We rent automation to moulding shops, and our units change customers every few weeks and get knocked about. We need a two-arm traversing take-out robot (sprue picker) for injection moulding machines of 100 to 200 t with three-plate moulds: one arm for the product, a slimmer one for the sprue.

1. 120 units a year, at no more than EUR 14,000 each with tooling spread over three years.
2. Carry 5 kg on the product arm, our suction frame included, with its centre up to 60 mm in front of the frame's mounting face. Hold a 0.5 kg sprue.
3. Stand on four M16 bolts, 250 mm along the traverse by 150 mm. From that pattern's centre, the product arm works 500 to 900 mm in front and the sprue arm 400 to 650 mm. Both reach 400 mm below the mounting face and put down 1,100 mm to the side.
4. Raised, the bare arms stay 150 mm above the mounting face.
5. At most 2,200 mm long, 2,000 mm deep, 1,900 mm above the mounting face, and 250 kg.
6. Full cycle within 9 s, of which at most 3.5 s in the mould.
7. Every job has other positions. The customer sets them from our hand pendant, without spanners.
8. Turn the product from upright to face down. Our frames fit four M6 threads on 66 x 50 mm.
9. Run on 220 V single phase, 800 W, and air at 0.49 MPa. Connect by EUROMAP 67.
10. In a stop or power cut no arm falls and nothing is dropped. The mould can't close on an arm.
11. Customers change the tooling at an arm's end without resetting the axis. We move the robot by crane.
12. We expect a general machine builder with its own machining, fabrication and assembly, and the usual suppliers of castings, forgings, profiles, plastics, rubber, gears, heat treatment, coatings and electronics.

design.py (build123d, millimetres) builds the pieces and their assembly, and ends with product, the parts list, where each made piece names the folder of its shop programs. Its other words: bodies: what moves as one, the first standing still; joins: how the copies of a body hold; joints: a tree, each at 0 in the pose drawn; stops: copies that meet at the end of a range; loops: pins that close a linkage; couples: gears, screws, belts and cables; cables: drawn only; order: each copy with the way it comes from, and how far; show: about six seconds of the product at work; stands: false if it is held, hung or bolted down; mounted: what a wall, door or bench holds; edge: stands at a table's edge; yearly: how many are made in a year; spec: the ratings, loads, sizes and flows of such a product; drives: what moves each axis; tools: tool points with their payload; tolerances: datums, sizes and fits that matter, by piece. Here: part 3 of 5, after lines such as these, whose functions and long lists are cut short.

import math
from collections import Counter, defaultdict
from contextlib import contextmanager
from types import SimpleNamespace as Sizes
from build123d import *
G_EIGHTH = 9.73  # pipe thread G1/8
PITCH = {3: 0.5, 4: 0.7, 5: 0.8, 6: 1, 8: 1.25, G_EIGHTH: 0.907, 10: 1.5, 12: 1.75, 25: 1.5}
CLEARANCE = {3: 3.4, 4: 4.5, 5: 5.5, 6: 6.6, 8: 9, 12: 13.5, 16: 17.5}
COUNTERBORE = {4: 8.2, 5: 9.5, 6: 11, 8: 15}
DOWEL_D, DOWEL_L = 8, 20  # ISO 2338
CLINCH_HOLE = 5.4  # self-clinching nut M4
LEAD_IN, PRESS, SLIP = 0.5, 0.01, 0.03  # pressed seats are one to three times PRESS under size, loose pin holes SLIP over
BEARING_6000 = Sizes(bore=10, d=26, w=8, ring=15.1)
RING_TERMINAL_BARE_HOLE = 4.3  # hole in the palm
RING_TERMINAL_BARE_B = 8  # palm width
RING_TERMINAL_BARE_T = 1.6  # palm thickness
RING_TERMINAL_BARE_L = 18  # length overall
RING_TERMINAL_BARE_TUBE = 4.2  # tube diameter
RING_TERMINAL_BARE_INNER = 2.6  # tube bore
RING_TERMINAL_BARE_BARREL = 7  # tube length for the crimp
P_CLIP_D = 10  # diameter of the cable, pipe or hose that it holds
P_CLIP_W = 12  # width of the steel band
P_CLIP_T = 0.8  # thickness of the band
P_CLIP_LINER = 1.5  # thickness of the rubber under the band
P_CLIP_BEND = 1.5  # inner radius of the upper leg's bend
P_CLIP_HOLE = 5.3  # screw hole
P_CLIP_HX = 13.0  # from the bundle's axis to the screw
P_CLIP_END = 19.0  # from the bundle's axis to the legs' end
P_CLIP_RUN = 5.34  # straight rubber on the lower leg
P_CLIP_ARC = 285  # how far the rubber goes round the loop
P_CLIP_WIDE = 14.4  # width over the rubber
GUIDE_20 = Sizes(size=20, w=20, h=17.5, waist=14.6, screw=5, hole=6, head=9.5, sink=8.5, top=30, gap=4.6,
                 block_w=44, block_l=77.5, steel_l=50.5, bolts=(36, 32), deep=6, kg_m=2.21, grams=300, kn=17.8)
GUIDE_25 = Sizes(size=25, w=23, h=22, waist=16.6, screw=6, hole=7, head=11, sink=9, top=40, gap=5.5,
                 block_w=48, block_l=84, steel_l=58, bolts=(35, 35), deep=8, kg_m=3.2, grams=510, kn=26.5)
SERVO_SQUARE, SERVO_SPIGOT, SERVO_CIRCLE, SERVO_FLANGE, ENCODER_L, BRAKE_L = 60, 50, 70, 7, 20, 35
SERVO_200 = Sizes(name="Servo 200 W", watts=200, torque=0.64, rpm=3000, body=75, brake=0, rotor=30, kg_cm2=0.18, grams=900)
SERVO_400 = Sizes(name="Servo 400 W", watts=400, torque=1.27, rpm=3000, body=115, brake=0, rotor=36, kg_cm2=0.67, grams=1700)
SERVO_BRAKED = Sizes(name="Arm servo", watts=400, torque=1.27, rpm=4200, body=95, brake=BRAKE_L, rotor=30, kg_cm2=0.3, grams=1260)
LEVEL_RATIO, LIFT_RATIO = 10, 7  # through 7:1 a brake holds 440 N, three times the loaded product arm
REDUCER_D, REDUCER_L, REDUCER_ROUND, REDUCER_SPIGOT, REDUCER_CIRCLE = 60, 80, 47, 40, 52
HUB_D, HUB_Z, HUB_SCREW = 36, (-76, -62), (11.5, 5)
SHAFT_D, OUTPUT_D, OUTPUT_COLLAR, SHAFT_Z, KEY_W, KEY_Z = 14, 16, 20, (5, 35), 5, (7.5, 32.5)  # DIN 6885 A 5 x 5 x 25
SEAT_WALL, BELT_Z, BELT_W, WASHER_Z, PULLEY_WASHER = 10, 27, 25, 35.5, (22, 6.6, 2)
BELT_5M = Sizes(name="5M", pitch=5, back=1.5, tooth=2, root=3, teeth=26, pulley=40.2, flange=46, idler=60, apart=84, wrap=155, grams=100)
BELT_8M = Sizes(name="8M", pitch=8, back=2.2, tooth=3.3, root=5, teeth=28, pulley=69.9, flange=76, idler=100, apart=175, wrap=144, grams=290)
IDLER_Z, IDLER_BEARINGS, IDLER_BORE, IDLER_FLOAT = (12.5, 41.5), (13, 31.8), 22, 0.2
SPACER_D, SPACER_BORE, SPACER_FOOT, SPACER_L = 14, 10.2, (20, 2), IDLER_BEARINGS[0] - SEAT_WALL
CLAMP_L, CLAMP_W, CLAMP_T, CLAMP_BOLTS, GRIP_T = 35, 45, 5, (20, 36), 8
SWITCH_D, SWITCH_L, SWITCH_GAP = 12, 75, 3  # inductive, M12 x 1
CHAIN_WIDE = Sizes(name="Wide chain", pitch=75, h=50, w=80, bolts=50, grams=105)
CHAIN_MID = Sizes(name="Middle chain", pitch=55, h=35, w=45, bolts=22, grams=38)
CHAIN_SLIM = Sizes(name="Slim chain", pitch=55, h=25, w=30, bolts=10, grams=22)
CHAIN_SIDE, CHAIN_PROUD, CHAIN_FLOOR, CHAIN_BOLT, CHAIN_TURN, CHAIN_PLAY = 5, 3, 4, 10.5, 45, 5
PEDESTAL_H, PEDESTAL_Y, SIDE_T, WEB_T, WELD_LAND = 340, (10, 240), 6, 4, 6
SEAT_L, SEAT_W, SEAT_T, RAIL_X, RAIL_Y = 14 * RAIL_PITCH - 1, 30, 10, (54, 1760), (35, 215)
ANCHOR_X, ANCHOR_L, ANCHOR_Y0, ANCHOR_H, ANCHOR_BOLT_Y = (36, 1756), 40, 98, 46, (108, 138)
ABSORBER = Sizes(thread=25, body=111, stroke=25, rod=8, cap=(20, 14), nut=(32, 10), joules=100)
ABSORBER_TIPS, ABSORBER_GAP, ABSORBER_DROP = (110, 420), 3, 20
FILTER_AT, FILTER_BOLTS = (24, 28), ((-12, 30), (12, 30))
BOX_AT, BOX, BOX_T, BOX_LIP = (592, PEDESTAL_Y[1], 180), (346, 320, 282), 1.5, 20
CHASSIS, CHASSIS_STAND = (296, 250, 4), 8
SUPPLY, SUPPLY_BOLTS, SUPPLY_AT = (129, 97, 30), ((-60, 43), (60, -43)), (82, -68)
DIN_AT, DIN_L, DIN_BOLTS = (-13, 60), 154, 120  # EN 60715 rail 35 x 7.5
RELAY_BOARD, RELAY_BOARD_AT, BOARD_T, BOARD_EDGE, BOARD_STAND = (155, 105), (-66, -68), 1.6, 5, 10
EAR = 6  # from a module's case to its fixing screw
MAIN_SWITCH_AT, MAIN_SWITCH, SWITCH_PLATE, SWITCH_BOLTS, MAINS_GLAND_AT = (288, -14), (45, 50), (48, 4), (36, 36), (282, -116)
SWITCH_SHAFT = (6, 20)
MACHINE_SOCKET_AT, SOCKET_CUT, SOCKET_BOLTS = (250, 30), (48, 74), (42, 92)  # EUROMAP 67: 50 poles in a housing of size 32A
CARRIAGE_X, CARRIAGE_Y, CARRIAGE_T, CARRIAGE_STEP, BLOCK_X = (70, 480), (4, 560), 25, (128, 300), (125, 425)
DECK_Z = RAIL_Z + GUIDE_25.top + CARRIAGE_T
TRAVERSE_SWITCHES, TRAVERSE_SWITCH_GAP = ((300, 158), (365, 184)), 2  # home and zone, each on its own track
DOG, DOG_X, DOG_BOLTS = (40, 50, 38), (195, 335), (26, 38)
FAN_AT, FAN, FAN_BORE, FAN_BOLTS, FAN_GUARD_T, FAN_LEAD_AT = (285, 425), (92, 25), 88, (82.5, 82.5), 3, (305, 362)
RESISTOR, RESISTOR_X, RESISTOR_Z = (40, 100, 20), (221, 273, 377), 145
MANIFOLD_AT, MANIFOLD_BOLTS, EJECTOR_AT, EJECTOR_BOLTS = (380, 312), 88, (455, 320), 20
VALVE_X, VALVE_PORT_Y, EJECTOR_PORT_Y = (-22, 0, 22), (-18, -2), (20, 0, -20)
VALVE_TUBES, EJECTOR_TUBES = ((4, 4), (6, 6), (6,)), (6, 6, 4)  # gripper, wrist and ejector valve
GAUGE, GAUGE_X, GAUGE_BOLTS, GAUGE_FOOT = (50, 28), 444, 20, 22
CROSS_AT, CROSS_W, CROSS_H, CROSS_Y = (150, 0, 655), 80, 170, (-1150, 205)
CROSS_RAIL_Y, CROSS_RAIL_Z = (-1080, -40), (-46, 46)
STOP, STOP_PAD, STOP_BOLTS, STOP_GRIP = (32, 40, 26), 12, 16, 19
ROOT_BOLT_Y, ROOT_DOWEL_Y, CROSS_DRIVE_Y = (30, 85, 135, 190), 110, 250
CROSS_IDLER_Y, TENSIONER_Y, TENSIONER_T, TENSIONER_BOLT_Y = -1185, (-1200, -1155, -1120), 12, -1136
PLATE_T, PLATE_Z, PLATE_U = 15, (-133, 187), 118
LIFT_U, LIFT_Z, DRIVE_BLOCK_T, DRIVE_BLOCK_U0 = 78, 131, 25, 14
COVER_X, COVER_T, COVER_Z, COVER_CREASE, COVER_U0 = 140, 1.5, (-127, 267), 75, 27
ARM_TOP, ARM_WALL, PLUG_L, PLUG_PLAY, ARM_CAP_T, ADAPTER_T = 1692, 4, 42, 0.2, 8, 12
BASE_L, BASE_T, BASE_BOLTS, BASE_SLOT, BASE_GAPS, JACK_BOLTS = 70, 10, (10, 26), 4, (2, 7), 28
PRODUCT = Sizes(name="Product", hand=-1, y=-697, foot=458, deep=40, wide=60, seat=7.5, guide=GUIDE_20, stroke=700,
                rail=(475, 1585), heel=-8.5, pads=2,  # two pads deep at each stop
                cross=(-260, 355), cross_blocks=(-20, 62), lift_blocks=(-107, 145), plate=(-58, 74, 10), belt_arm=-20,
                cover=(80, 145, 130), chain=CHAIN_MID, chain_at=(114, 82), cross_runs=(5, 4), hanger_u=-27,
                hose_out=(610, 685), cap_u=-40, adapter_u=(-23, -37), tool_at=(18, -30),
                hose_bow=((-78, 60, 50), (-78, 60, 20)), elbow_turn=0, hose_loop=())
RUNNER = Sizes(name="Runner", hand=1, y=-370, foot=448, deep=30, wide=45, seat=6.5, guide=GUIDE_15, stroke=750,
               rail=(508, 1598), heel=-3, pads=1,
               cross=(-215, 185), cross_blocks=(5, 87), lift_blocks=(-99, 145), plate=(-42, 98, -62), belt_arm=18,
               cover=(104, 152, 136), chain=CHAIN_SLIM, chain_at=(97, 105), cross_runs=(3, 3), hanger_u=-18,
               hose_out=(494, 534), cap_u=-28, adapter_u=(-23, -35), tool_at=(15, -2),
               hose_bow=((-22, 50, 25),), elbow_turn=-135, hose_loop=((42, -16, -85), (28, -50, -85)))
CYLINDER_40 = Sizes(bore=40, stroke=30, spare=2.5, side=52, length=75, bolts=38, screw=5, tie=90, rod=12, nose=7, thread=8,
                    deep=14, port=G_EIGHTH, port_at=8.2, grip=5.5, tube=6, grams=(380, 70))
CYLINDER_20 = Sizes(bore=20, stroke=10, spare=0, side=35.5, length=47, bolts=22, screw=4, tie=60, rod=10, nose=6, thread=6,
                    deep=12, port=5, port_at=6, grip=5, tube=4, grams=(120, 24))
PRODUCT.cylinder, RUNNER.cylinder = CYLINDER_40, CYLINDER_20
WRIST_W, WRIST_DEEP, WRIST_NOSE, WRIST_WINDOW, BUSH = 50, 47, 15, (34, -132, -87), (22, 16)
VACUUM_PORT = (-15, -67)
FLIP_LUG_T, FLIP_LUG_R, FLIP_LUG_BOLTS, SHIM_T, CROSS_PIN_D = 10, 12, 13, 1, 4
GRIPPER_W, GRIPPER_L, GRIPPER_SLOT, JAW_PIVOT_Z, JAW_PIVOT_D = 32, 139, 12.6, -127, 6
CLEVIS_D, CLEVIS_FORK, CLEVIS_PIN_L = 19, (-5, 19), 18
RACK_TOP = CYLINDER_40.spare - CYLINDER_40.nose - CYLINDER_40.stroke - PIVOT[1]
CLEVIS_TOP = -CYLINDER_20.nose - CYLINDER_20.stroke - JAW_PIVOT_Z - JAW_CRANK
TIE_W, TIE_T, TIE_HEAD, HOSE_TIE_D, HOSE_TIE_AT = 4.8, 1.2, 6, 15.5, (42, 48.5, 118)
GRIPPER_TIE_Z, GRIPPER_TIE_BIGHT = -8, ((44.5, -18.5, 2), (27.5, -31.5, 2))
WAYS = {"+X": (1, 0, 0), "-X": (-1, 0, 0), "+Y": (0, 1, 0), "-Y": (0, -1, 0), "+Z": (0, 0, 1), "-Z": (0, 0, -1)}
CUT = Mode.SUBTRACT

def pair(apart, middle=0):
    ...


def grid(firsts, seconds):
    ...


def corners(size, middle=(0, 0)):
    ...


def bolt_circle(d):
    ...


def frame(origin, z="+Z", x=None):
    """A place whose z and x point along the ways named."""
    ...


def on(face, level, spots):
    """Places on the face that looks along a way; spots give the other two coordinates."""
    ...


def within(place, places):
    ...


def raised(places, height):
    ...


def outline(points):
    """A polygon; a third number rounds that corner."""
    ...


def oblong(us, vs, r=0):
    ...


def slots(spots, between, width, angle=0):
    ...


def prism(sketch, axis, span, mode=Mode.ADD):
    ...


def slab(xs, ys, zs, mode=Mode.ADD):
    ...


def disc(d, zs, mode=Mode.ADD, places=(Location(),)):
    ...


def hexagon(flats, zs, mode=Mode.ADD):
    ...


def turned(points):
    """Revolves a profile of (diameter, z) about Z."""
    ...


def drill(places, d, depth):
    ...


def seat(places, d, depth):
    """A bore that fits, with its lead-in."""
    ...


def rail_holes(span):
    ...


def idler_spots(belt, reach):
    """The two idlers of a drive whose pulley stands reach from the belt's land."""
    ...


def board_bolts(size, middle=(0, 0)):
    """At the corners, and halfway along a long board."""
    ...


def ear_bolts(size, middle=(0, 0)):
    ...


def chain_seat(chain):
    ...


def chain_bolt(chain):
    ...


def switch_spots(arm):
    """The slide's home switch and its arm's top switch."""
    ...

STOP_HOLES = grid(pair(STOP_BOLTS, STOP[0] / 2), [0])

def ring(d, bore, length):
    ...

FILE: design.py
def make_ring_terminal_bare_lug():
    end = RING_TERMINAL_BARE_L - RING_TERMINAL_BARE_B / 2
    with BuildPart() as lug:
        with BuildSketch():
            Circle(RING_TERMINAL_BARE_B / 2)
            with Locations((RING_TERMINAL_BARE_B / 4, 0)):
                Rectangle(RING_TERMINAL_BARE_B / 2 + 0.2, RING_TERMINAL_BARE_B)
            Circle(RING_TERMINAL_BARE_HOLE / 2, mode=Mode.SUBTRACT)
        extrude(amount=RING_TERMINAL_BARE_T)
        with BuildSketch(Plane.YZ.offset(RING_TERMINAL_BARE_B / 2)):  # the flat palm opens into the tube
            with Locations((0, RING_TERMINAL_BARE_T / 2)):
                RectangleRounded(RING_TERMINAL_BARE_B, RING_TERMINAL_BARE_T, 0.2 * RING_TERMINAL_BARE_T)
        with BuildSketch(Plane.YZ.offset(end - RING_TERMINAL_BARE_BARREL)):
            with Locations((0, RING_TERMINAL_BARE_TUBE / 2)):
                RectangleRounded(RING_TERMINAL_BARE_TUBE, RING_TERMINAL_BARE_TUBE, RING_TERMINAL_BARE_TUBE / 2 - 0.02)
        loft()
        with BuildSketch(Plane.YZ.offset(end - RING_TERMINAL_BARE_BARREL)):
            with Locations((0, RING_TERMINAL_BARE_TUBE / 2)):
                Circle(RING_TERMINAL_BARE_TUBE / 2)
        extrude(amount=RING_TERMINAL_BARE_BARREL)
        with BuildSketch(Plane.YZ.offset(end)):
            with Locations((0, RING_TERMINAL_BARE_TUBE / 2)):
                Circle(RING_TERMINAL_BARE_INNER / 2)
        extrude(amount=-RING_TERMINAL_BARE_BARREL, mode=Mode.SUBTRACT)
        with Locations((end - RING_TERMINAL_BARE_BARREL + 1.3, 0, RING_TERMINAL_BARE_TUBE)):
            Cylinder(0.8, RING_TERMINAL_BARE_TUBE, mode=Mode.SUBTRACT)  # to see that the wire is home
    return lug.part


def make_p_clip_band():
    r, b = P_CLIP_D / 2 + P_CLIP_LINER + P_CLIP_T / 2, P_CLIP_BEND + P_CLIP_T / 2  # to the middle of the band: the loop, the upper leg's bend
    zl, zu = r + P_CLIP_T / 2, 1.5 * P_CLIP_T + 0.2
    fall = math.asin((zl - zu - b) / (r + b))
    xb = (r + b) * math.cos(fall)
    deg = math.degrees(fall)
    with BuildPart() as band:
        with BuildLine(Plane.XZ) as path:
            Line((P_CLIP_END, P_CLIP_T / 2), (0, P_CLIP_T / 2))
            CenterArc((0, zl), r, -90, -270 - deg)
            CenterArc((xb, zu + b), b, 180 - deg, 90 + deg)
            Line((xb, zu), (P_CLIP_END, zu))
        with BuildSketch(Plane(origin=(P_CLIP_END, 0, P_CLIP_T / 2), x_dir=(0, 1, 0), z_dir=(-1, 0, 0))):
            Rectangle(P_CLIP_W, P_CLIP_T)
        sweep(path=path.line)
        with Locations((P_CLIP_HX, 0)):
            Cylinder(P_CLIP_HOLE / 2, 10, mode=Mode.SUBTRACT)
        fillet(band.edges().filter_by(Axis.Z).group_by(Axis.X)[-1], 0.4 * P_CLIP_W)  # the legs' rounded ends
    return band.part


def make_p_clip_liner():
    r = P_CLIP_D / 2 + P_CLIP_LINER  # the band's inside
    zl = r + P_CLIP_T
    with BuildPart() as liner:
        with BuildSketch(Plane.YZ) as channel:  # a channel that grips the band's edges
            with Locations((0, (P_CLIP_T + P_CLIP_LINER - 0.8) / 2)):
                Rectangle(P_CLIP_WIDE, P_CLIP_T + P_CLIP_LINER + 0.8)
            with Locations((0, P_CLIP_T / 2)):
                Rectangle(P_CLIP_W + 0.1, P_CLIP_T + 0.1, mode=Mode.SUBTRACT)
            with Locations((0, -0.5)):
                Rectangle(P_CLIP_W - 4, 1.2, mode=Mode.SUBTRACT)
        extrude(amount=P_CLIP_RUN)
        revolve(channel.sketch, axis=Axis((0, 0, zl), (0, 1, 0)), revolution_arc=P_CLIP_ARC)
        split(bisect_by=Plane.XY)  # the screw presses the lips flat on the face below
    return liner.part


def make_cable_tie(loop):
    """Drawn up round a loop, with its head at the loop's -y side."""
    x, y, _ = loop.vertices().sort_by(Axis.Y)[0]
    with BuildSketch() as strap:
        add(loop)
        offset(amount=TIE_T)
    with BuildPart() as tie:
        prism(strap.sketch, "Z", pair(TIE_W))
        slab(pair(TIE_HEAD, x), (y - TIE_HEAD, y), pair(TIE_W + 2 * TIE_T))
        prism(loop, "Z", pair(2 * TIE_W), CUT)
    return tie.part


def make_hose_tie():
    return make_cable_tie(oblong(pair(HOSE_TIE_D), pair(HOSE_TIE_D), 7))


def make_gripper_tie():
    half = GRIPPER_W / 2
    return make_cable_tie(outline([(half, half), (-half, half), (-half, -half), *GRIPPER_TIE_BIGHT[::-1]]))


def make_pin(d, length):
    with BuildPart() as pin:
        disc(d, (0, length))
        chamfer(pin.edges().filter_by(GeomType.CIRCLE), d / 10)
    return pin.part


def make_clinch_nut():
    with BuildPart() as nut:
        turned([(4, -0.9), (CLINCH_HOLE, -0.9), (CLINCH_HOLE, 0), (7.9, 0), (7.9, 2), (4, 2)])
    return nut.part


def make_standoff(m, length):
    with BuildPart() as post:
        hexagon({3: 5.5, 6: 10}[m], (0, length))
        disc(m, (-m - 3, 0))
        disc(m, (length - 2 * m, length), CUT)
    return post.part


def make_inner_ring(b):
    return ring(b.ring, b.bore, b.w)


def make_outer_ring(b):
    return ring(b.d, b.ring + 0.2, b.w)


def make_shaft_key():
    with BuildPart() as key:
        prism(slots([(0, sum(KEY_Z) / 2)], KEY_Z[1] - KEY_Z[0] - KEY_W, KEY_W, 90), "X", (OUTPUT_D / 2 - 3, OUTPUT_D / 2 + 2))
    return key.part


def make_buffer(size, m, stud):
    d, high = size
    with BuildPart() as buffer:
        turned([(0, -stud), (m, -stud), (m, 0), (d, 0), (d, high - d / 20), (0.9 * d, high), (0, high)])
    return buffer.part


def make_absorber_body():
    """z from the tip of its plunger."""
    front = -ABSORBER.cap[1] - ABSORBER.stroke
    with BuildPart() as body:
        disc(ABSORBER.thread, (front - ABSORBER.body, front))
        disc(ABSORBER.rod, (front - 2 * ABSORBER.stroke, front), CUT)
    return body.part


def make_absorber_plunger():
    d, high = ABSORBER.cap
    with BuildPart() as plunger:
        disc(ABSORBER.rod, (-high - 2 * ABSORBER.stroke, -high))
        turned([(0, -high), (d, -high), (d, -2), (d - 4, 0), (0, 0)])
    return plunger.part


# =============================================================== guides, drives and belts as sold
def rail_section(g, play=0):
    w, n, h = g.w / 2 + play, g.waist / 2 + play, g.h
    half = [(w - 1, 0), (w, 1), (w, 0.45 * h), (n, 0.58 * h), (n, 0.68 * h), (w, 0.8 * h), (w, 0.95 * h + play), (w - 0.05 * h, h + play)]
    return outline(half + [(-y, z) for y, z in half[::-1]])


def make_rail(g, span):
    with BuildPart() as rail:
        prism(rail_section(g), "X", (0, span[1] - span[0]))
        holes = on("+Z", g.h, [(x - span[0], 0) for x in rail_holes(span)])
        drill(holes, g.hole, g.h)
        drill(holes, g.head, g.sink)
    return rail.part


def make_ball_block(g):
    with BuildPart() as block:
        slab(pair(g.steel_l), pair(g.block_w), (g.gap, g.top))
        slab(pair(g.block_l), pair(g.block_w - 1.4), (g.gap, g.top - 1.3))
        prism(rail_section(g, 0.15), "X", pair(g.block_l), CUT)
        drill(on("+Z", g.top, corners(g.bolts)), g.screw, g.deep)
    return block.part


def servo_section(relief):
    """The motor's square, with its corners cut back for the flange screws."""
    a, b = SERVO_SQUARE / 2, SERVO_SQUARE / 2 - relief
    corner = [(a, b), (b, b, 4), (b, a)] if relief > 5 else [(a, b), (b, a)]
    return outline([(sx * p[0], sy * p[1], *p[2:]) for sx, sy in ((1, 1), (-1, 1), (-1, -1), (1, -1)) for p in corner[::sx * sy]])


def servo_plugs(servo):
    """Where the power and the encoder lead leave the motor."""
    return [(-SERVO_SQUARE / 2 - 12, 0, z) for z in (15 - servo.body, -servo.body - servo.brake - ENCODER_L / 2)]


def make_servo_stator(servo):
    x, _, z = servo_plugs(servo)[0]
    with BuildPart() as case:
        prism(servo_section(3), "Z", (-SERVO_FLANGE, 0))
        prism(servo_section(10), "Z", (-servo.body, -SERVO_FLANGE))
        disc(SERVO_SPIGOT, (0, 3))
        slab((x, -SERVO_SQUARE / 2), pair(18), pair(20, z))
        disc(servo.rotor + 1, (6 - servo.body, -12), CUT)
        disc(SHAFT_D + 0.1, (-servo.body, 3), CUT)
        drill(on("+Z", 0, bolt_circle(SERVO_CIRCLE)), CLEARANCE[5], SERVO_FLANGE)
    return case.part


def make_servo_rotor(servo):
    with BuildPart() as rotor:
        disc(SHAFT_D, (-servo.body - servo.brake - 8, 30))
        disc(servo.rotor, (6.2 - servo.body, -12.2))
    return rotor.part


def make_servo_brake(servo):
    with BuildPart() as brake:
        prism(servo_section(10), "Z", (-servo.body - servo.brake, -servo.body))
        chamfer(brake.edges().group_by(Axis.Z)[-1], 0.8)
        disc(SHAFT_D + 0.1, (-servo.body - servo.brake, -servo.body), CUT)
    return brake.part


def make_servo_encoder(servo):
    x, _, z = servo_plugs(servo)[1]
    with BuildPart() as cap:
        prism(oblong(pair(SERVO_SQUARE - 3), pair(SERVO_SQUARE - 3), 25), "Z", pair(ENCODER_L, z))
        chamfer(cap.edges().group_by(Axis.Z)[0], 3)
        slab((x, -20), pair(16), pair(12, z))
        disc(SHAFT_D + 0.1, (z, z + ENCODER_L), CUT)
    return cap.part


def hub_screw(level=HUB_SCREW[1]):
    return on("+Y", level, [(HUB_SCREW[0], sum(HUB_Z) / 2)])


def make_reducer_housing():
    with BuildPart() as housing:
        disc(REDUCER_D, (-REDUCER_ROUND, 0))
        disc(REDUCER_SPIGOT - 0.03, (0, 3))
        prism(servo_section(3), "Z", (-REDUCER_L, -REDUCER_ROUND))
        for d, span in ((OUTPUT_COLLAR + 0.1, (-20, 3)), (45, (-35.5, -19.9)), (28.2, (-REDUCER_L, -35)), (HUB_D + 3, (-REDUCER_L, HUB_Z[1] + 1)),
                        (SERVO_SPIGOT + 0.04, (-REDUCER_L, 3.5 - REDUCER_L))):
            disc(d, span, CUT)
        disc(COUNTERBORE[4], (0, SERVO_SQUARE), CUT, hub_screw())  # way for the key
        drill(on("+Z", 0, bolt_circle(REDUCER_CIRCLE)) + on("-Z", -REDUCER_L, bolt_circle(SERVO_CIRCLE)), 5, 10)
    return housing.part


def make_reducer_output():
    with BuildPart() as shaft:
        turned([(0, -35), (44, -35), (44, -20), (OUTPUT_COLLAR, -20), (OUTPUT_COLLAR, SHAFT_Z[0]), (OUTPUT_D, SHAFT_Z[0]),
                (OUTPUT_D, SHAFT_Z[1]), (0, SHAFT_Z[1])])
        add(make_shaft_key(), mode=CUT)
        drill(on("+Z", SHAFT_Z[1], [(0, 0)]), 6, 12)
    return shaft.part


def make_reducer_input():
    with BuildPart() as hub:
        disc(28, (HUB_Z[0], -35.5))
        disc(HUB_D, HUB_Z)
        disc(SHAFT_D, (-REDUCER_L, 31 - REDUCER_L), CUT)
        slab((0, HUB_D), pair(1.5), (-REDUCER_L, 28 - REDUCER_L), CUT)
        for d, span in ((7.5, (0, HUB_D)), (CLEARANCE[4], (-HUB_SCREW[1], 0)), (4, (-HUB_D, 0))):
            disc(d, span, CUT, hub_screw())
    return hub.part


def toothed_rim(belt):
    face = pair(BELT_W + 1, BELT_Z)
    with BuildSketch() as teeth:
        Circle(belt.pulley / 2)
        with PolarLocations(belt.pulley / 2 + belt.root / 2 - belt.tooth, belt.teeth):
            Circle(belt.root / 2 + 0.1, mode=CUT)
    with BuildPart() as pulley:
        prism(teeth.sketch, "Z", face)
        disc(belt.flange, (face[0] - 1.5, face[0]))
        disc(belt.flange, (face[1], face[1] + 1.5))
    return pulley.part


def make_pulley(belt):
    with BuildPart() as pulley:
        add(toothed_rim(belt))
        disc(28, (SHAFT_Z[0], BELT_Z))
        disc(OUTPUT_D, (0, WASHER_Z), CUT)
        disc(PULLEY_WASHER[0] + 2, (WASHER_Z, 2 * BELT_Z), CUT)
        slab((0, OUTPUT_D / 2 + 2.3), pair(KEY_W), (0, WASHER_Z), CUT)
    return pulley.part


def make_return_pulley():
    with BuildPart() as pulley:
        add(toothed_rim(BELT_5M))
        disc(IDLER_BORE, IDLER_Z, CUT)
        seat(on("-Z", IDLER_Z[0], [(0, 0)]), BEARING_6000.d - PRESS, IDLER_BEARINGS[0] + BEARING_6000.w - IDLER_Z[0])
        seat(on("+Z", IDLER_Z[1], [(0, 0)]), BEARING_6000.d - PRESS, IDLER_Z[1] - IDLER_BEARINGS[1] + IDLER_FLOAT)
    return pulley.part


def make_open_belt(belt, length):
    """Along x from its end, with the land on z = 0 and the teeth below."""
    points = [(length, 0), (length, belt.back), (0, belt.back), (0, 0)]
    for k in range(round(length / belt.pitch)):
        x, r = (k + 0.5) * belt.pitch, belt.root / 2
        points += [(x - r, 0), (x - 0.6 * r, -belt.tooth), (x + 0.6 * r, -belt.tooth), (x + r, 0)]
    with BuildPart() as band:
        prism(outline(points), "Y", pair(BELT_W))
    return band.part


def make_belt_wrap(belt, reach):
    """The stretch of an open belt that leaves the straight run, lies round idlers and pulley, and travels with them. Without teeth"""
    centre = Vector(idler_spots(belt, reach)[1])
    r, ri, t = belt.pulley / 2, belt.idler / 2, belt.back
    arc = math.degrees(math.atan2(centre.Y, centre.X) - math.acos((r + t + ri) / centre.length))
    with BuildSketch() as section:
        with BuildLine():
            ends = []
            for round_pulley, round_idler in ((r, ri + t), (r + t, ri)):
                driven, led = CenterArc((0, 0), round_pulley, 0, arc), CenterArc(centre, round_idler, arc - 180, -arc)
                Line(driven @ 1, led @ 0)
                ends.append(led @ 1)
            Line(*ends)
            Line((r, 0), (r + t, 0))
        make_face()
        add(oblong((-2 * reach, t - reach), (0, belt.apart)), mode=CUT)
        mirror(about=Plane.XZ)
    with BuildPart() as band:
        prism(section.sketch, "Z", pair(BELT_W, BELT_Z))
    return band.part


def make_crosswise_belt():
    """Its two ends meet in the slide's grip. Without teeth"""
    span, middle = CROSS_DRIVE_Y - CROSS_IDLER_Y, [((CROSS_IDLER_Y - CROSS_DRIVE_Y) / 2, 0)]
    with BuildPart() as band:
        prism(slots(middle, span, BELT_5M.pulley + 2 * BELT_5M.back), "X", pair(BELT_W))
        prism(slots(middle, span, BELT_5M.pulley), "X", pair(BELT_W), CUT)
    return band.part


# =============================================================== cable chains: x along the link, z along its pins
def chain_cheeks(c, eye, end, outer):
    """A pair of side plates that end round at a hinge: outer ones with holes, inner ones with pins."""
    half, layer = c.w / 2, CHAIN_SIDE / 2 - 0.1
    for s in (-1, 1):
        span = (s * half, s * (half - layer)) if outer else (s * (half - CHAIN_SIDE), s * (half - CHAIN_SIDE + layer))
        slab((eye, end), pair(c.h), span)
        disc(c.h, span, places=[Pos(eye, 0)])
        disc(c.h / 3 + 0.3 * outer, (s * (half - CHAIN_SIDE), s * half), CUT if outer else Mode.ADD, [Pos(eye, 0)])


def make_chain_link(c):
    a, b = c.h / 2 + 0.4, c.pitch - c.h / 2 - 0.4
    with BuildPart() as link:
        slab((a, b), pair(c.h), pair(c.w))
        slab((0.3 * c.h, b), pair(c.h), pair(c.w - 2 * CHAIN_SIDE))
        slab((0, b), pair(c.h - 6), pair(c.w - 2 * CHAIN_SIDE), CUT)
        chain_cheeks(c, 0, a, False)
        chain_cheeks(c, c.pitch, b, True)
    return link.part


def chain_end_bolts(c, way):
    return on("+Y", CHAIN_FLOOR - chain_seat(c), grid([way * chain_bolt(c)], pair(c.bolts)))

def make_chain_end(c, way):
    """The bracket at the fixed end (-1) or the moving end (1)."""
    span = (way * (c.h / 2 + 0.4), way * (chain_bolt(c) + 8))
    with BuildPart() as end:
        slab(span, (-chain_seat(c), c.h / 2), pair(c.w))
        slab(span, (CHAIN_FLOOR - chain_seat(c), c.h / 2), pair(c.w - 2 * CHAIN_SIDE), CUT)
        chain_cheeks(c, 0, span[0], way < 0)
        drill(chain_end_bolts(c, way), CLEARANCE[4], CHAIN_FLOOR)
    return end.part


# =============================================================== air parts as sold
def cylinder_ports(c):
    return [frame((c.side / 2, 0, z), "+X") for z in (c.length - c.port_at, c.port_at)]


def reed_spots(c):
    return [(x, c.side / 2, z) for x, z in zip(pair(10), pair(c.stroke - 2 * c.spare, c.length / 2))]


def make_cylinder_body(c):
    with BuildPart() as body:
        prism(oblong(pair(c.side), pair(c.side), 5), "Z", (0, c.length))
        for x, y in corners((10, c.side)):  # switch grooves
            slab(pair(4, x), pair(8, y), (0, c.length), CUT)
        disc(c.bore, pair(c.stroke + 10, c.length / 2), CUT)
        disc(c.rod + 0.1, (0, c.length / 2), CUT)
        drill(on("+Z", c.length, corners((c.bolts, c.bolts))), c.screw + 0.2, c.length)
        drill(cylinder_ports(c), c.port, 6.5)
    return body.part


def make_cylinder_rod(c):
    tip, piston = c.spare - c.nose - c.stroke, c.spare + (c.length - c.stroke - 10) / 2
    with BuildPart() as rod:
        disc(c.rod, (tip, piston))
        disc(c.bore - 0.1, (piston, piston + 10))
        disc(c.thread, (tip, tip + c.deep), CUT)
    return rod.part


def make_reed_switch():
    with BuildPart() as switch:
        slab(pair(4), (-4, 1), pair(22))
    return switch.part


def make_elbow(thread, tube):
    axis, body = 2 * tube + 2, 2 * tube + 0.8
    with BuildPart() as elbow:
        disc(thread, (-tube, 0))
        hexagon(body, (0, 5))
        disc(body - 2, (5, axis))
        disc(body, (-body / 2, 3.5 * tube), places=[frame((0, 0, axis), "+X")])
        drill([frame((3.5 * tube, 0, axis), "+X")], tube, 3.5 * tube + 2)
        disc(0.7 * tube, (-tube, axis), CUT)
    return elbow.part


def make_air_filter():
    with BuildPart() as unit:
        prism(oblong(pair(40), pair(40), 8), "Z", (-32, 0))
        prism(oblong(pair(40), (0, 38), 4), "Z", (-4, 0))
        turned([(0, -32), (42, -32), (42, -38), (38, -38), (38, -104), (12, -104), (12, -114), (0, -114)])
        disc(32, (-100, -36), CUT)
        drill(on("+Z", 0, FILTER_BOLTS), CLEARANCE[4], 4)
        drill(on("-X", -20, [(0, -18)]), 13.2, 10)  # G1/4 inlet
        drill(on("+X", 20, [(0, -18)]), 10, 10)
    return unit.part


def make_filter_drain():
    with BuildPart() as cap:
        turned([(0, -116), (12, -116), (12, -104), (41, -104), (41, -119), (36, -123), (0, -123)])
    return cap.part


def make_valve_manifold():
    with BuildPart() as unit:
        slab(pair(MANIFOLD_BOLTS + 12), pair(50), (0, 4))
        slab(pair(72), pair(50), (0, 24))
        for x, tubes in zip(VALVE_X, VALVE_TUBES):
            prism(oblong(pair(18, x), (-28, 12), 2), "Z", (24, 52))
            prism(oblong(pair(20, x), (12, 36), 3), "Z", (24, 60))
            for y, tube in zip(VALVE_PORT_Y[::-1], tubes):
                drill(on("+Z", 52, [(x, y)]), tube, 8)
        drill(on("+Y", 25, [(VALVE_X[0], 13)]), 10, 10)
        drill(on("+Z", 4, grid(pair(MANIFOLD_BOLTS), [0])), CLEARANCE[4], 4)
    return unit.part


def make_vacuum_ejector():
    with BuildPart() as unit:
        slab(pair(EJECTOR_BOLTS + 10), pair(16), (0, 4))
        prism(oblong(pair(11), pair(60), 2), "Z", (0, 26))
        for y, tube in zip(EJECTOR_PORT_Y, EJECTOR_TUBES):
            drill(on("+Z", 26, [(0, y)]), tube, 8)
        drill(on("+Z", 4, grid(pair(EJECTOR_BOLTS), [0])), CLEARANCE[4], 4)
    return unit.part


def make_pressure_switch():
    side_, deep = GAUGE
    with BuildPart() as unit:
        prism(oblong(pair(side_), pair(side_), 3), "Z", (0, deep))
        slab(pair(38), (-4, 19), (deep - 1, deep), CUT)
        disc(7, (deep, deep + 1), places=on("+Z", 0, grid((-13, 0, 13), [-15])))
        drill(on("-Z", 0, grid(pair(GAUGE_BOLTS), [10])), 3, 6)
    return unit.part


# =============================================================== electric parts as sold
def plug_spots(size):
    return [(0, size[1] * k / 9, size[2] + 10) for k in (3, 1, -1, -3)]


def make_module(size, fins=0):
    """A case on two ears, with a row of plugs on its front."""
    w, h, d = size
    with BuildPart() as unit:
        slab(pair(w), pair(h), (0, d))
        prism(oblong(pair(w - 8), pair(h + 4 * EAR), 3), "Z", (0, 3))
        drill(on("+Z", 3, ear_bolts(size)), CLEARANCE[4], 3)
        for _, y, z in plug_spots(size):
            slab(pair(14), pair(h / 6, y), (d, z))
        for k in range(fins):
            slab((w / 2 - 8, w / 2), pair(h), pair(6, 15 + 12 * k), CUT)
    return unit.part


def make_power_supply():
    length, width, high = SUPPLY
    with BuildPart() as unit:
        slab(pair(length), pair(width), (0, high))
        slab((-length / 2, 17 - length / 2), pair(width - 4), (16, high), CUT)
        for x, y in SUPPLY_BOLTS:
            slab(pair(12, x), pair(12, y), (1, high), CUT)
        drill(on("+Z", 1, SUPPLY_BOLTS), 3.5, 1)
    return unit.part


def make_din_rail():
    half = [(13.5, 0), (13.5, 6.5), (17.5, 6.5), (17.5, 7.5), (12.5, 7.5), (12.5, 1)]
    with BuildPart() as rail:
        prism(outline(half + [(-y, z) for y, z in half[::-1]]), "X", pair(DIN_L))
        drill(on("+Z", 1, grid(pair(DIN_BOLTS), [0])), CLEARANCE[4], 1)
    return rail.part


def make_din_device(width):
    half = [(17.5, 7.5), (17.5, 6.5), (16, 6.5), (16, 2), (41, 2), (41, 50), (22, 50), (22, 72)]
    with BuildPart() as unit:
        prism(outline(half + [(-y, z) for y, z in half[::-1]]), "X", pair(width))
        slab(pair(width - 10), pair(10), (72, 78))
    return unit.part


def make_proximity_switch():
    with BuildPart() as switch:
        turned([(0, 0), (SWITCH_D, 0), (SWITCH_D, SWITCH_L - 1), (SWITCH_D - 2, SWITCH_L), (0, SWITCH_L)])
    return switch.part


def make_nut(m, flats, high):
    with BuildPart() as nut:
        hexagon(flats, (0, high))
        disc(m, (0, high), CUT)
    return nut.part


def make_cable_gland():
    with BuildPart() as gland:
        turned([(10, -9), (20, -9), (20, 0), (22, 0), (22, 18), (15, 24), (10, 24)])
        hexagon(24, (0, 5))
        disc(10, (-9, 24), CUT)
    return gland.part


def make_pendant_socket():
    with BuildPart() as socket:
        turned([(0, -10), (20, -10), (20, 0), (25, 0), (25, 2), (20, 2), (20, 9), (16, 9), (16, 1), (0, 1)])
    return socket.part


def make_machine_socket():
    w, h = SOCKET_CUT
    with BuildPart() as socket:
        prism(oblong(pair(w + 8), pair(SOCKET_BOLTS[1] + 10), 4), "Z", (0, 4))
        prism(oblong(pair(w + 6), pair(h + 8), 4), "Z", (4, 28))
        prism(oblong(pair(w - 2), pair(h - 2), 2), "Z", (-14, 0))
        prism(oblong(pair(w), pair(h + 2), 2), "Z", (14, 28), CUT)
        drill(on("+Z", 4, corners(SOCKET_BOLTS)), CLEARANCE[4], 4)
    return socket.part


def make_main_switch():
    wide, deep = MAIN_SWITCH
    with BuildPart() as switch:
        prism(oblong(pair(wide), pair(wide), 3), "Z", (-deep, 0))
        disc(SWITCH_SHAFT[0] + 0.1, (-SWITCH_SHAFT[1], 0), CUT)
        drill(on("+Z", 0, corners(SWITCH_BOLTS)), 4, 9)
    return switch.part


def make_switch_plate():
    wide, thick = SWITCH_PLATE
    with BuildPart() as plate:
        prism(oblong(pair(wide), pair(wide), 4), "Z", (0, thick))
        disc(SWITCH_SHAFT[0] + 0.4, (0, thick), CUT)
        drill(on("+Z", thick, corners(SWITCH_BOLTS)), CLEARANCE[4], thick)
    return plate.part


def make_switch_knob():
    face = SWITCH_PLATE[1] + 0.2
    with BuildPart() as knob:
        disc(SWITCH_SHAFT[0], (0.1 - BOX_T - SWITCH_SHAFT[1], face))
        disc(36, (face, 12))
        prism(slots([(0, 0)], 26, 10, 90), "Z", (12, 28))
        drill(on("+X", 5, [(10, 20)]), 7, 10)  # for the padlock
    return knob.part


def make_braking_resistor():
    w, h, d = RESISTOR
    with BuildPart() as unit:
        slab(pair(w), pair(h), (0, d))
        prism(oblong(pair(w - 8), pair(h + 4 * EAR), 3), "Z", (0, 3))
        drill(on("+Z", 3, ear_bolts(RESISTOR)), CLEARANCE[4], 3)
    return unit.part


def make_fan():
    wide, deep = FAN
    with BuildPart() as fan:
        prism(oblong(pair(wide), pair(wide), 5), "Z", (0, deep))
        disc(FAN_BORE, (0, deep), CUT)
        disc(34, (0, deep - 2))
        slab(pair(wide), pair(4), (0, 3))
        slab(pair(4), pair(wide), (0, 3))
        drill(on("+Z", deep, corners(FAN_BOLTS)), CLEARANCE[4], deep)
    return fan.part


def make_fan_guard():
    with BuildPart() as guard:
        prism(oblong(pair(FAN[0]), pair(FAN[0]), 5), "Z", (0, FAN_GUARD_T))
        for y in range(-39, 40, 6):
            slab(pair(math.sqrt(FAN_BORE ** 2 - 4 * y * y) - 4), pair(4, y), (0, FAN_GUARD_T), CUT)
        drill(on("+Z", FAN_GUARD_T, corners(FAN_BOLTS)), CLEARANCE[4], FAN_GUARD_T)
    return guard.part


# =============================================================== the parts list
PIECES, COPIES, BODIES = {}, defaultdict(list), defaultdict(list)
ORDER, JOINS, JOINTS, COUPLES, LOOPS, DRIVES, CHAINS = [], [], [], [], [], [], {}
GREY, WHITE, GREEN, BLACK = "#c3c7d3 paint", "#dfe0e8 paint", "#00a578 plastic", "black plastic"
ALUMINIUM, STEEL, SHEET = "aluminium 6061-T6", "mild steel S235", "steel DC01"


def made(material, finish, *names):
    for name in names:
        PIECES[name] = {"folder": name.lower().replace(" ", "_"), "material": material, "finish": finish}


def bought(name, title, material, finish, grams, *threaded, **words):
    PIECES[name] = {"bought": title, "material": material, "finish": finish, "grams": round(grams, 1), **words}
    if threaded:
        PIECES[name]["threads"] = sum(threaded, [])


def threads(places, d, depth, male=False, pitch=None):
    return [{"male": male, "d": d, "pitch": pitch or PITCH[d], "from": point(p), "to": point(p, (0, 0, -depth))} for p in places]


def point(place, at=(0, 0, 0)):
    return [round(v, 3) for v in (place * Pos(*at)).position]


def way(place, along=(0, 0, 1)):
    return [round(v, 4) for v in (place * Pos(*along)).position - place.position]


HERE = [Location()]
made(STEEL, GREY, "Pedestal side", "Pedestal rear side", "Pedestal web", "Pedestal end", "Pedestal foot", "Pedestal top",
     "Traverse beam", "Rail seat", "Anchor pad", "Eye boss", "Tension lug", "Bulkhead", "End stop")
made(SHEET, GREY, "Traverse tray", "Interlock box", "Box roof", "Box lid", "Carriage skirt", "Crosswise tray", "Pulley guard")
made(SHEET, "zinc steel", "Box chassis", "Driver panel", "Gauge post", "Hood angle", "Arm vane", "Belt clamp",
     "Product chain deck", "Runner chain deck", "Product chain hanger", "Runner chain hanger")
made("aluminium 5052-H32", WHITE, "Product slide cover", "Runner slide cover")
made("aluminium 6063-T6", "aluminium", "Crosswise beam", "Product arm", "Runner arm")
made("aluminium A356", WHITE, "Beam bracket")
made(ALUMINIUM, "aluminium", "Belt anchor", "Traverse belt grip", "Carriage plate", "Drive flange", "Rail stop", "Flat stop", "Belt tensioner",
     "Product slide plate", "Runner slide plate", "Drive block", "Belt arm", "Crosswise belt grip", "Idler 5M", "Idler 8M",
     "Product arm cap", "Runner arm cap", "Wrist adapter", "Gripper adapter", "Belt base",
     "Wrist housing", "Flip lug", "Tool plate", "Gripper body", "Stop dog")
made("steel C45", "blackened steel", "Idler spacer", "Idler sleeve", "Wrist rack", "Wrist pinion", "Wrist shaft")
made("aluminium 7075-T6", "aluminium", "Gripper clevis")
made("steel C45", "nickel", "Gripper jaw")
made(STEEL, "zinc steel", "Switch flag", "Zone strip")
made("rubber NBR", "black rubber", "Stop buffer")
made("ABS V0", GREEN, "Hood")
made("ABS", GREEN, "Hood foot", "Home cap", "Nose cap", "Crosswise cap")
made("FR4", "green plastic", "Relay board", "Sensor board")
PIECES["Carriage plate"]["threads"] = threads(on("+Z", 0, TRAVERSE_SWITCHES), SWITCH_D, CARRIAGE_T, pitch=1)
for arm in (PRODUCT, RUNNER):
    PIECES[f"{arm.name} slide plate"]["threads"] = threads(on("+X", PLATE_T, switch_spots(arm)), SWITCH_D, PLATE_T, pitch=1)
PIECES["Wrist rack"]["threads"] = threads(raised(HERE, RACK_TOP + 12), CYLINDER_40.thread, 9.5, True)
PIECES["Stop dog"]["threads"] = threads(on("+X", DOG[0] / 2, [(0, -ABSORBER_DROP)]), ABSORBER.thread, DOG[0])
PIECES["Wrist housing"]["threads"] = threads(on("+X", WRIST_W / 2, [VACUUM_PORT]) + on("-X", -WRIST_W / 2, [VACUUM_PORT]), G_EIGHTH, 7.5)
PIECES["Gripper clevis"]["threads"] = threads(raised(HERE, CLEVIS_TOP + 10), CYLINDER_20.thread, 8, True)

TRAVERSE_BELT_L = ANCHOR_X[1] - ANCHOR_X[0] + ANCHOR_L
for title, g, span in (("Traverse", GUIDE_25, RAIL_X), ("Crosswise", GUIDE_20, CROSS_RAIL_Y),
                       ("Product", PRODUCT.guide, PRODUCT.rail), ("Runner", RUNNER.guide, RUNNER.rail)):
    sold = f"profile rail and carriage {g.size}, standard, {span[1] - span[0]} long, {g.kn} kN"
    bought(f"{title} rail", sold, "bearing steel", "ground steel", g.kg_m * (span[1] - span[0]))
    bought(f"{title} ball block", sold, "bearing steel", "ground steel", g.grams, threads(on("+Z", g.top, corners(g.bolts)), g.screw, g.deep))
for servo in (SERVO_200, SERVO_400, SERVO_BRAKED):
    sold = (f"AC servo motor 60 frame, 220 V, {servo.watts} W, {servo.torque} N m at 3000 rpm, 5000 rpm at most, "
            f"inertia {servo.kg_cm2} kg cm2, 20-bit absolute encoder" + ", with 24 V spring brake 1.3 N m" * bool(servo.brake))
    bought(f"{servo.name} stator", sold, "aluminium", "aluminium", 0.7 * servo.grams)
    bought(f"{servo.name} rotor", sold, "steel", "ground steel", 0.25 * servo.grams)
    bought(f"{servo.name} encoder", sold, "PBT-GF30", BLACK, 0.05 * servo.grams)
    if servo.brake:
        bought(f"{servo.name} brake", sold, "steel", "aluminium", 450)
for ratio in (LIFT_RATIO, LEVEL_RATIO):
    sold = f"planetary reducer size 60, {ratio}:1, 40 N m, shaft {OUTPUT_D} for 1500 N radial, sealed, clamping hub"
    bought(f"Reducer i{ratio} housing", sold, "steel", "aluminium", 620,
           threads(on("+Z", 0, bolt_circle(REDUCER_CIRCLE)) + on("-Z", -REDUCER_L, bolt_circle(SERVO_CIRCLE)), 5, 10))
    bought(f"Reducer i{ratio} output", sold, "steel", "ground steel", 220, threads(raised(HERE, SHAFT_Z[1]), 6, 12))
    bought(f"Reducer i{ratio} input", sold, "steel", "ground steel", 90, threads(hub_screw(-0.75), 4, 10))
for belt, material, finish, grams in ((BELT_5M, "aluminium 6061", "aluminium", 80), (BELT_8M, "steel C45", "blackened steel", 760)):
    bought(f"Pulley {belt.name}", f"timing pulley HTD {belt.name}, {belt.teeth} teeth, {BELT_W} mm belt, bore {OUTPUT_D}, keyway",
           material, finish, grams)
bought("Return pulley", f"timing pulley HTD 5M, {BELT_5M.teeth} teeth, {BELT_W} mm belt, flanged, bore {BEARING_6000.d}",
       "aluminium 6061", "aluminium", 55)
for arm in (PRODUCT, RUNNER):
    arm.belt = ARM_TOP - arm.foot - sum(BASE_GAPS) - 2 * (BASE_L - CLAMP_L)
for title, belt, length in (("Traverse", BELT_8M, TRAVERSE_BELT_L), ("Product", BELT_5M, PRODUCT.belt), ("Runner", BELT_5M, RUNNER.belt)):
    sold = f"timing belt HTD {belt.name}, {BELT_W} wide, open, {length + belt.wrap} long, polyurethane with steel cords"
    bought(f"{title} belt", sold, "TPU", "#b9c0c8 plastic", belt.grams * length / 1000, flexible=True)
    bought(f"{title} belt wrap", sold, "TPU", "#b9c0c8 plastic", belt.grams / 5, flexible=True)
bought("Crosswise belt", f"timing belt HTD 5M, {BELT_W} wide, open, 3000 long, polyurethane with steel cords", "TPU", "#b9c0c8 plastic",
       3 * BELT_5M.grams, flexible=True)
for c in (CHAIN_WIDE, CHAIN_MID, CHAIN_SLIM):
    for part in ("link", "fixed end", "moving end"):
        bought(f"{c.name} {part}", f"cable drag chain {c.h} x {c.w}, pitch {c.pitch}, with end brackets and strain relief", "PA6-GF30", BLACK, c.grams)
for title, c in (("Wrist", CYLINDER_40), ("Gripper", CYLINDER_20)):
    sold = f"compact air cylinder {c.bore} x {c.stroke}, inside thread M{c.thread}, with two reed switches"
    bought(f"{title} cylinder", sold, "aluminium", "aluminium", c.grams[0], threads(cylinder_ports(c), c.port, 6.5))
    bought(f"{title} piston rod", sold, "stainless steel", "stainless steel", c.grams[1],
           threads(on("-Z", -c.nose - c.stroke, [(0, 0)]), c.thread, c.deep))
    bought(f"{title} reed switch", sold, "PBT-GF30", BLACK, 4)
bought("Large elbow", "push-in elbow G1/8, 6 mm tube, with flow control", "brass", "nickel", 18, threads(HERE, CYLINDER_40.port, 6, True))
bought("Vacuum elbow", "push-in elbow G1/8, 6 mm tube", "brass", "nickel", 14, threads(HERE, G_EIGHTH, 6, True))
bought("Small elbow", "push-in elbow M5, 4 mm tube", "brass", "nickel", 6, threads(HERE, 5, 4, True))
bought("Air filter", "air filter and regulator G1/4, 10 bar, with shut-off", "aluminium", "aluminium", 260,
       threads(raised(HERE, -104), 12, 10, True))
bought("Filter drain", PIECES["Air filter"]["bought"], "PA6", BLACK, 25, threads(raised(HERE, -104), 12, 12))
bought("Valve manifold", "manifold with two 5/2 and one 3/2 double-solenoid valves, 24 V 2.5 W a coil, push-in ports, silencers",
       "aluminium", "aluminium", 550)
bought("Vacuum ejector", "vacuum ejector, 1.0 mm nozzle, with silencer", "aluminium", "aluminium", 50)
bought("Pressure switch", "digital vacuum switch with display, 24 V", "ABS", BLACK, 70, threads(on("-Z", 0, grid(pair(GAUGE_BOLTS), [10])), 3, 6))
bought("Servo driver", "AC servo driver 220 V 400 W, 2.8 A, 9 A peak, IP20, with brake output, braking chopper and dynamic brake",
       "PC-ABS V0", "dark grey plastic", 800)
bought("Braking resistor", "aluminium-clad braking resistor 50 ohm, 60 W", "aluminium", "aluminium", 170)
bought("Fan", "axial fan 92 x 92 x 25, 24 V 3 W, 87 m3/h", "PBT-GF30 V0", BLACK, 95)
bought("Fan guard", "finger guard for a 92 mm fan", "PA6 V0", BLACK, 15)
bought("Motion controller", "five-axis motion controller with bus and I/O, 24 V 10 W", "PC-ABS V0", "dark grey plastic", 450)
bought("Line filter", "mains line filter 250 V 10 A", "steel", "zinc steel", 200)
bought("Power supply", "enclosed power supply 24 V 108 W, 4.5 A, 129 x 97 x 30", "aluminium", "aluminium", 340)
bought("DIN rail", "mounting rail EN 60715 35 x 7.5", "steel", "zinc steel", 40)
bought("Circuit breaker", "two-pole circuit breaker 230 V C6, with rail clip", "PA6 V0", "white plastic", 220)
bought("Contactor", "three-pole contactor 230 V 12 A with mirror contact, coil 24 V 3 W, with rail clip", "PA6 V0", "dark grey plastic", 300)
bought("Safety relay", "two-channel safety relay 24 V 3 W, monitored reset, instant and 0.5 s delayed contacts, with rail clip",
       "PA6 V0", "yellow plastic", 200)
sold = "two-pole rotary isolator 230 V 20 A, panel mounting"
bought("Main switch", sold, "PA6 V0", "dark grey plastic", 90, threads(on("+Z", 0, corners(SWITCH_BOLTS)), 4, 9))
bought("Main switch knob", sold, "PA6 V0", "dark grey plastic", 18)
bought("Main switch plate", "padlockable front plate 48 x 48 for a rotary isolator", "PA6 V0", "dark grey plastic", 12)
bought("Proximity switch", "inductive proximity switch M12 x 1, 24 V, 4 mm", "brass", "nickel", 35, threads(raised(HERE, SWITCH_L), SWITCH_D, SWITCH_L, True, 1))
bought("Cable gland", "cable gland M20 x 1.5, cable 7 to 13 mm, nylon", "PA6", BLACK, 10, threads(HERE, 20, 9, True, 1.5))
bought("Pendant socket", "keyed circular panel socket M20, 19 poles", "brass", "nickel", 25, threads(HERE, 20, 10, True, 1.5))
bought("Gland nut", "locknut M20 x 1.5", "brass", "nickel", 8, threads(raised(HERE, 6), 20, 6, pitch=1.5))
bought("Machine socket", "keyed heavy-duty panel socket, size 32A, 50 poles, EUROMAP 67", "aluminium", "aluminium", 260)
sold = f"hydraulic shock absorber M25 x 1.5, stroke {ABSORBER.stroke}, {ABSORBER.joules} J, with buffer cap"
bought("Shock absorber", sold, "steel", "blackened steel", 290,
       threads(raised(HERE, -ABSORBER.cap[1] - ABSORBER.stroke), ABSORBER.thread, ABSORBER.body, True))
bought("Shock absorber plunger", sold, "steel", "ground steel", 35)
bought("Absorber nut", "locknut M25 x 1.5", "steel", "blackened steel", 30, threads(raised(HERE, ABSORBER.nut[1]), ABSORBER.thread, ABSORBER.nut[1]))
bought("Slide buffer", "rubber buffer 20 x 25, stud M6 x 10", "rubber", "black rubber", 16, threads(HERE, 6, 10, True))
bought("Flip buffer", "urethane rubber buffer 10 x 4.3, 90 Shore A, stud M4 x 7", "rubber", "black rubber", 1.5, threads(HERE, 4, 7, True))
bought("Ring terminal", "bare ring terminal 2.5 mm2, M4", "copper, tinned", "tin", 1.2)
bought("Hose clip", "P-clip 10 mm, band 12 wide, rubber-lined steel, M5", "zinc steel", "zinc steel", 5.4)
bought("Hose clip liner", PIECES["Hose clip"]["bought"], "rubber", "black rubber", 1.1, flexible=True)
bought("Hose tie", "cable tie 4.8 x 120, nylon", "PA6", BLACK, 0.6, flexible=True)
bought("Gripper tie", "cable tie 4.8 x 250, nylon", "PA6", BLACK, 1.3, flexible=True)
bought("Shaft key", "feather key of the reducer, 5 wide, 25 long, round ends", "steel", "steel", 4.7)
bought("Pulley washer", "extra large washer ISO7094 M6, 22 x 2, zinc steel", "steel", "zinc steel", 5.4)
bought("Chassis spacer", "spacer sleeve 12 x 6.4 x 8, steel", "steel", "zinc steel", 5)
STANDOFFS = {"Board standoff": (3, BOARD_STAND), "Long cover standoff": (6, COVER_X - PLATE_T),
             "Short cover standoff": (6, COVER_X - PLATE_T - DRIVE_BLOCK_T)}
for title, (m, length) in STANDOFFS.items():
    bought(title, f"male-female hexagon standoff M{m} x {length} + {m + 3}, steel", "steel", "zinc steel", 0.018 * m * m * length,
           threads(HERE, m, m + 3, True), threads(raised(HERE, length), m, 2 * m))
PIECES["Wrist bush"] = {"bought": "sintered bronze bush 16 x 22 x 16", "material": "sintered bronze", "finish": "bronze", "grams": 19}
PIECES["Wrist shim"] = {"bought": "shim ring 10 x 12.8 x 0.9", "material": "steel", "finish": "steel", "grams": 0.4}
PIECES["Hub screw"] = {"bought": "ISO4762 M4x12", "finish": "black steel"}
PIECES["Clinch nut"] = {"bought": "CLINCH M4"}
PIECES["Earth stud"] = {"bought": "STUD M4x10"}
PIECES["Earth nut"] = {"bought": "ISO10511 M4"}
PIECES["Anchor washer"] = {"bought": "ISO7089 M8"}
PIECES["Beam washer"] = {"bought": "ISO7089 M12"}
PIECES["Switch nut"] = {"bought": "ISO4035 M12x1"}
for title, number in (("Idler", 6000), ("Wrist", 6900)):
    PIECES[f"{title} bearing inner"] = PIECES[f"{title} bearing outer"] = {"bought": f"BEARING {number}"}


# =============================================================== putting it together
def put(piece, body, places, come=None, travel=60, **words):
    """Adds copies in one step of the order. They come from the way named, or along their own z."""
    places = places if isinstance(places, list) else [places]
    names = [f"{piece}-{len(COPIES[piece]) + k + 1}" for k in range(len(places))]
    COPIES[piece] += places
    BODIES[body] += names
    ORDER.append({"put": list(names), **(words or {"from": WAYS[come] if isinstance(come, str) else come or way(places[0]), "travel": travel})})
    return names


def put_with(piece, body, places):
    """A further part of the unit that was put last."""
    names = put(piece, body, places)
    ORDER.pop()
    ORDER[-1]["put"] += names
    return names


def screws(m, length, body, places, head="Cap", locked=False):
    """locked: set with thread lock, because it is short, turns, or holds a setting."""
    piece = f"{head} screw M{m}x{length}" + " with thread lock" * locked
    PIECES[piece] = {"bought": f"{'ISO4762' if head == 'Cap' else 'ISO7380'} M{m}x{length}",
                     "finish": "black steel" if head == "Cap" else "zinc steel"}
    for place in places:
        if place is places[0] or way(place) != ORDER[-1]["from"]:
            put(piece, body, place, travel=length + 15)
        else:
            put_with(piece, body, place)


@contextmanager
def bench(name, come="+Z", travel=200):
    """What is put inside is built aside, and goes on as one."""
    first = len(ORDER)
    yield
    ORDER[first:] = [{"group": name, "steps": ORDER[first:]},
                     {"put": ["@" + name], "from": WAYS[come] if isinstance(come, str) else come, "travel": travel}]


def join(kind, these, those):
    JOINS.extend([a, b, kind] for a in these for b in those)


def joint(name, kind, parent, child, place, along=(0, 0, 1), **words):
    JOINTS.append({"name": name, "type": kind, "on": parent, "moves": child, "at": point(place), "axis": way(place, along), **words})


def clinch(body, places, sheet):
    join("press", [put("Clinch nut", body, p, travel=10)[0] for p in places], sheet)  # clinched


def dowels(body, places, holder):
    join("press", put("Dowel", body, raised(places, -DOWEL_L / 2), travel=20), holder)


def fit_stops(body, places, screw, pads=1, piece="Rail stop", holes=STOP_HOLES):
    """Each with its buffers glued one on the other."""
    for place in places:
        backing = put(piece, body, place)
        for k in range(pads):
            pad = put("Stop buffer", body, place * Pos(-k * STOP_PAD, 0))
            join("glue", backing, pad)
            backing = pad
    screws(6, screw, body, [p * Pos(*spot, STOP_GRIP) for p in places for spot in holes])


def earth_points(body, places, sheet=None):
    """A ring terminal at each place, under a screw of its own or on a stud in thin sheet. Returns where the wires leave."""
    if sheet:
        join("press", put("Earth stud", body, raised(places, -BOX_T), way(places[0], (0, 0, -1)), 15), sheet)  # clinched
    put("Ring terminal", body, places, travel=15)
    if sheet:
        put("Earth nut", body, raised(places, RING_TERMINAL_BARE_T), travel=15)
    else:
        screws(4, 8, body, raised(places, RING_TERMINAL_BARE_T), locked=True)
    return [p * frame((RING_TERMINAL_BARE_L - RING_TERMINAL_BARE_B / 2, 0, RING_TERMINAL_BARE_TUBE / 2), "+X") for p in places]


def proximity_switch(body, target, nut, come, gap=SWITCH_GAP):
    """target: the face that it looks at; nut: the face that its lock nut bears on."""
    put("Proximity switch", body, target * Pos(0, 0, gap), come, SWITCH_L + 10)
    put("Switch nut", body, nut, travel=SWITCH_L)


def board(piece, body, place, size):
    bolts = within(place, on("+Z", 0, board_bolts(size)))
    put("Board standoff", body, bolts, travel=20)
    put(piece, body, place * Pos(0, 0, BOARD_STAND))
    screws(3, 6, body, raised(bolts, BOARD_STAND + BOARD_T))


def fit_idler(name, body, piece, place):
    put("Idler spacer", body, place * Pos(0, 0, SEAT_WALL), travel=20)
    with bench(name, way(place), 40):
        roller = put(piece, name, place)
        put("Idler sleeve", body, place * Pos(0, 0, IDLER_BEARINGS[0] + BEARING_6000.w))
        for z, end in zip(IDLER_BEARINGS, (-1, 1)):
            join("press", put("Idler bearing outer", name, place * Pos(0, 0, z), way(place, (0, 0, end)), 20), roller)
            put_with("Idler bearing inner", body, place * Pos(0, 0, z))
    head = place * Pos(0, 0, IDLER_BEARINGS[1] + BEARING_6000.w + SPACER_L)
    put("Idler spacer", body, head * Rot(180, 0, 0), way(place), 20)
    screws(10, 45, body, [head], locked=True)
    joint(name, "hinge", body, name, place * Pos(0, 0, BELT_Z))
    return roller[0]


def fit_gear(axis, body, belt, ratio, place, clocked=0):
    """Reducer, key and pulley. The reducer is clocked so that its key hole faces free room."""
    wheel, rotor, unit, case = f"{axis} pulley", f"{axis} rotor", f"Reducer i{ratio}", place * Rot(0, 0, clocked)
    put(f"{unit} housing", body, case, way(place, (0, 0, -1)), 100)
    gears = put_with(f"{unit} input", rotor, case) + put_with(f"{unit} output", wheel, place)
    screws(5, 12, body, within(place, on("+Z", 4.5, bolt_circle(REDUCER_CIRCLE))), locked=True)
    put("Shaft key", wheel, place, path=[way(place, (4, 0, 0)), way(place, (0, 0, 40))])
    pulley = put(f"Pulley {belt.name}", wheel, place)
    put("Pulley washer", wheel, place * Pos(0, 0, WASHER_Z), travel=20)
    screws(6, 12, wheel, raised([place], WASHER_Z + PULLEY_WASHER[2]), locked=True)
    joint(wheel, "hinge", body, wheel, place)
    joint(rotor, "hinge", body, rotor, place * Pos(0, 0, -REDUCER_L))
    return Sizes(axis=axis, body=body, belt=belt, ratio=ratio, place=place, case=case, gears=gears, pulley=pulley[0])


def fit_servo(gear, servo):
    place, rotor, back = gear.place * Pos(0, 0, -REDUCER_L), f"{gear.axis} rotor", way(gear.place, (0, 0, -1))
    by = put(f"{servo.name} stator", gear.body, place, back, 40) + put_with(f"{servo.name} rotor", rotor, place)
    put_with(f"{servo.name} encoder", gear.body, place)
    if servo.brake:
        put_with(f"{servo.name} brake", gear.body, place)
    screws(5, 16, gear.body, within(place, on("-Z", -SERVO_FLANGE, bolt_circle(SERVO_CIRCLE))))
    put("Hub screw", rotor, within(gear.case, hub_screw()), travel=45)
    join("clamp", gear.gears[:1], by[1:])
    COUPLES.append({"follows": rotor, "drive": f"{gear.axis} pulley", "ratio": gear.ratio, "between": gear.gears, "unit": True})
    speed = gear.belt.pitch * gear.belt.teeth * servo.rpm / gear.ratio / 60
    force = int(0.9 * servo.watts * 1000 / speed / 5) * 5  # at full speed, with 90 % through reducer and belt
    DRIVES.append({"joint": gear.axis, "by": by, "rated": force, "peak": 3 * force, "speed": speed, "brake": bool(servo.brake)})
    gear.plugs = [place * frame(p, "-X") for p in servo_plugs(servo)]


def belt_couple(gear, sense, pulled, belt):
    COUPLES.append({"follows": f"{gear.axis} pulley", "drive": gear.axis, "ratio": sense * 360 / (gear.belt.pitch * gear.belt.teeth),
                    "between": [gear.pulley, pulled], "belt": belt})


def fit_wrap(gear, title, reach, sense):
    """The pulley feeds the open belt."""
    for k, spot in enumerate(idler_spots(gear.belt, reach), 1):
        roller = fit_idler(f"{gear.axis} idler {k}", gear.body, f"Idler {gear.belt.name}", gear.place * Pos(*spot))
        COUPLES.append({"follows": f"{gear.axis} idler {k}", "drive": gear.axis, "between": [roller, f"{title} belt-1"], "friction": True})
    belt_couple(gear, sense, f"{title} belt-1", *put(f"{title} belt wrap", gear.body, gear.place, in_place="threaded"))


def headings(chain, travel=0):
    """Each link's angle, as the loop rolls on at half the speed of its axis."""
    turn = (0, 17, 45, 66.5, 90, 113.5, 135, 163, 180, 180)  # at each half pitch, for runs that stay equally far apart
    rolled = chain.sense * travel / 2 / chain.size.pitch
    steps = [min(max(2 * (k + 1 - chain.runs[0] - rolled), 0), 8) for k in range(sum(chain.runs) + 3)]
    return [turn[int(s)] + (turn[int(s) + 1] - turn[int(s)]) * (s % 1) for s in steps]


def fit_chain_end(size, body, end, toward=-1):
    put(f"{size.name} {'moving' if toward > 0 else 'fixed'} end", body, end, way(end, (0, 1, 0)), 20)
    screws(4, 12 if size is CHAIN_WIDE else 8, body, within(end, chain_end_bolts(size, toward)))
    return end


def fit_chain(axis, size, start, runs, fixed, moving, sense, lies_on):
    """start: where its fixed end has been fitted."""
    chain = CHAINS[axis] = Sizes(size=size, runs=runs, sense=sense)
    place, parent, before, links = start, fixed, 0, []
    for k, heading in enumerate(headings(chain), 1):
        name, bend = f"{axis} chain {k}", heading - before
        place = place * Rot(0, 0, bend)
        swing = [-bend - CHAIN_PLAY, CHAIN_TURN + CHAIN_PLAY - bend] if links else [-1, CHAIN_TURN]  # the first lies on its seat
        joint(name, "hinge", parent, name, place, range=swing, limp=True)
        links.append((name, place))
        place, parent, before = place * Pos(size.pitch, 0), name, heading
    LOOPS.append({"between": [parent, moving], "at": point(place), "axis": way(place)})
    fit_chain_end(size, moving, place * Rot(180 * lies_on, 0, 0), 1)
    for name, spot in links:
        put(f"{size.name} link", name, spot, in_place="opened")  # the chain comes snapped together
    mouth = size.h / 2
    chain.way = [(fixed, start * Pos(-mouth, 0)), *[(name, spot * Pos(size.pitch / 2, 0)) for name, spot in links],
                 (moving, place * Pos(mouth, 0))]


PINS = {"Dowel": (DOWEL_D, DOWEL_L), "Cross pin": (CROSS_PIN_D, 20), "Jaw pivot": (JAW_PIVOT_D, GRIPPER_W)}
PIECES.update({title: {"bought": f"ISO2338 {d}x{length}"} for title, (d, length) in PINS.items()})
bought("Clevis pin", f"hardened dowel pin {CROSS_PIN_D} m6 x {CLEVIS_PIN_L}, steel, ISO 8734", "hardened steel, 60 HRC", "ground steel", 1.8)
BEAM, DECK, CROSS, CASE = Pos(0, 0, PEDESTAL_H), Pos(0, 0, DECK_Z), Pos(*CROSS_AT), Pos(*BOX_AT)
BRACKET = DECK * Pos(CROSS_AT[0], 0)
PANEL = CASE * frame((0, BOX_T + CHASSIS_STAND + CHASSIS[2], 0), "+Y", "-X")
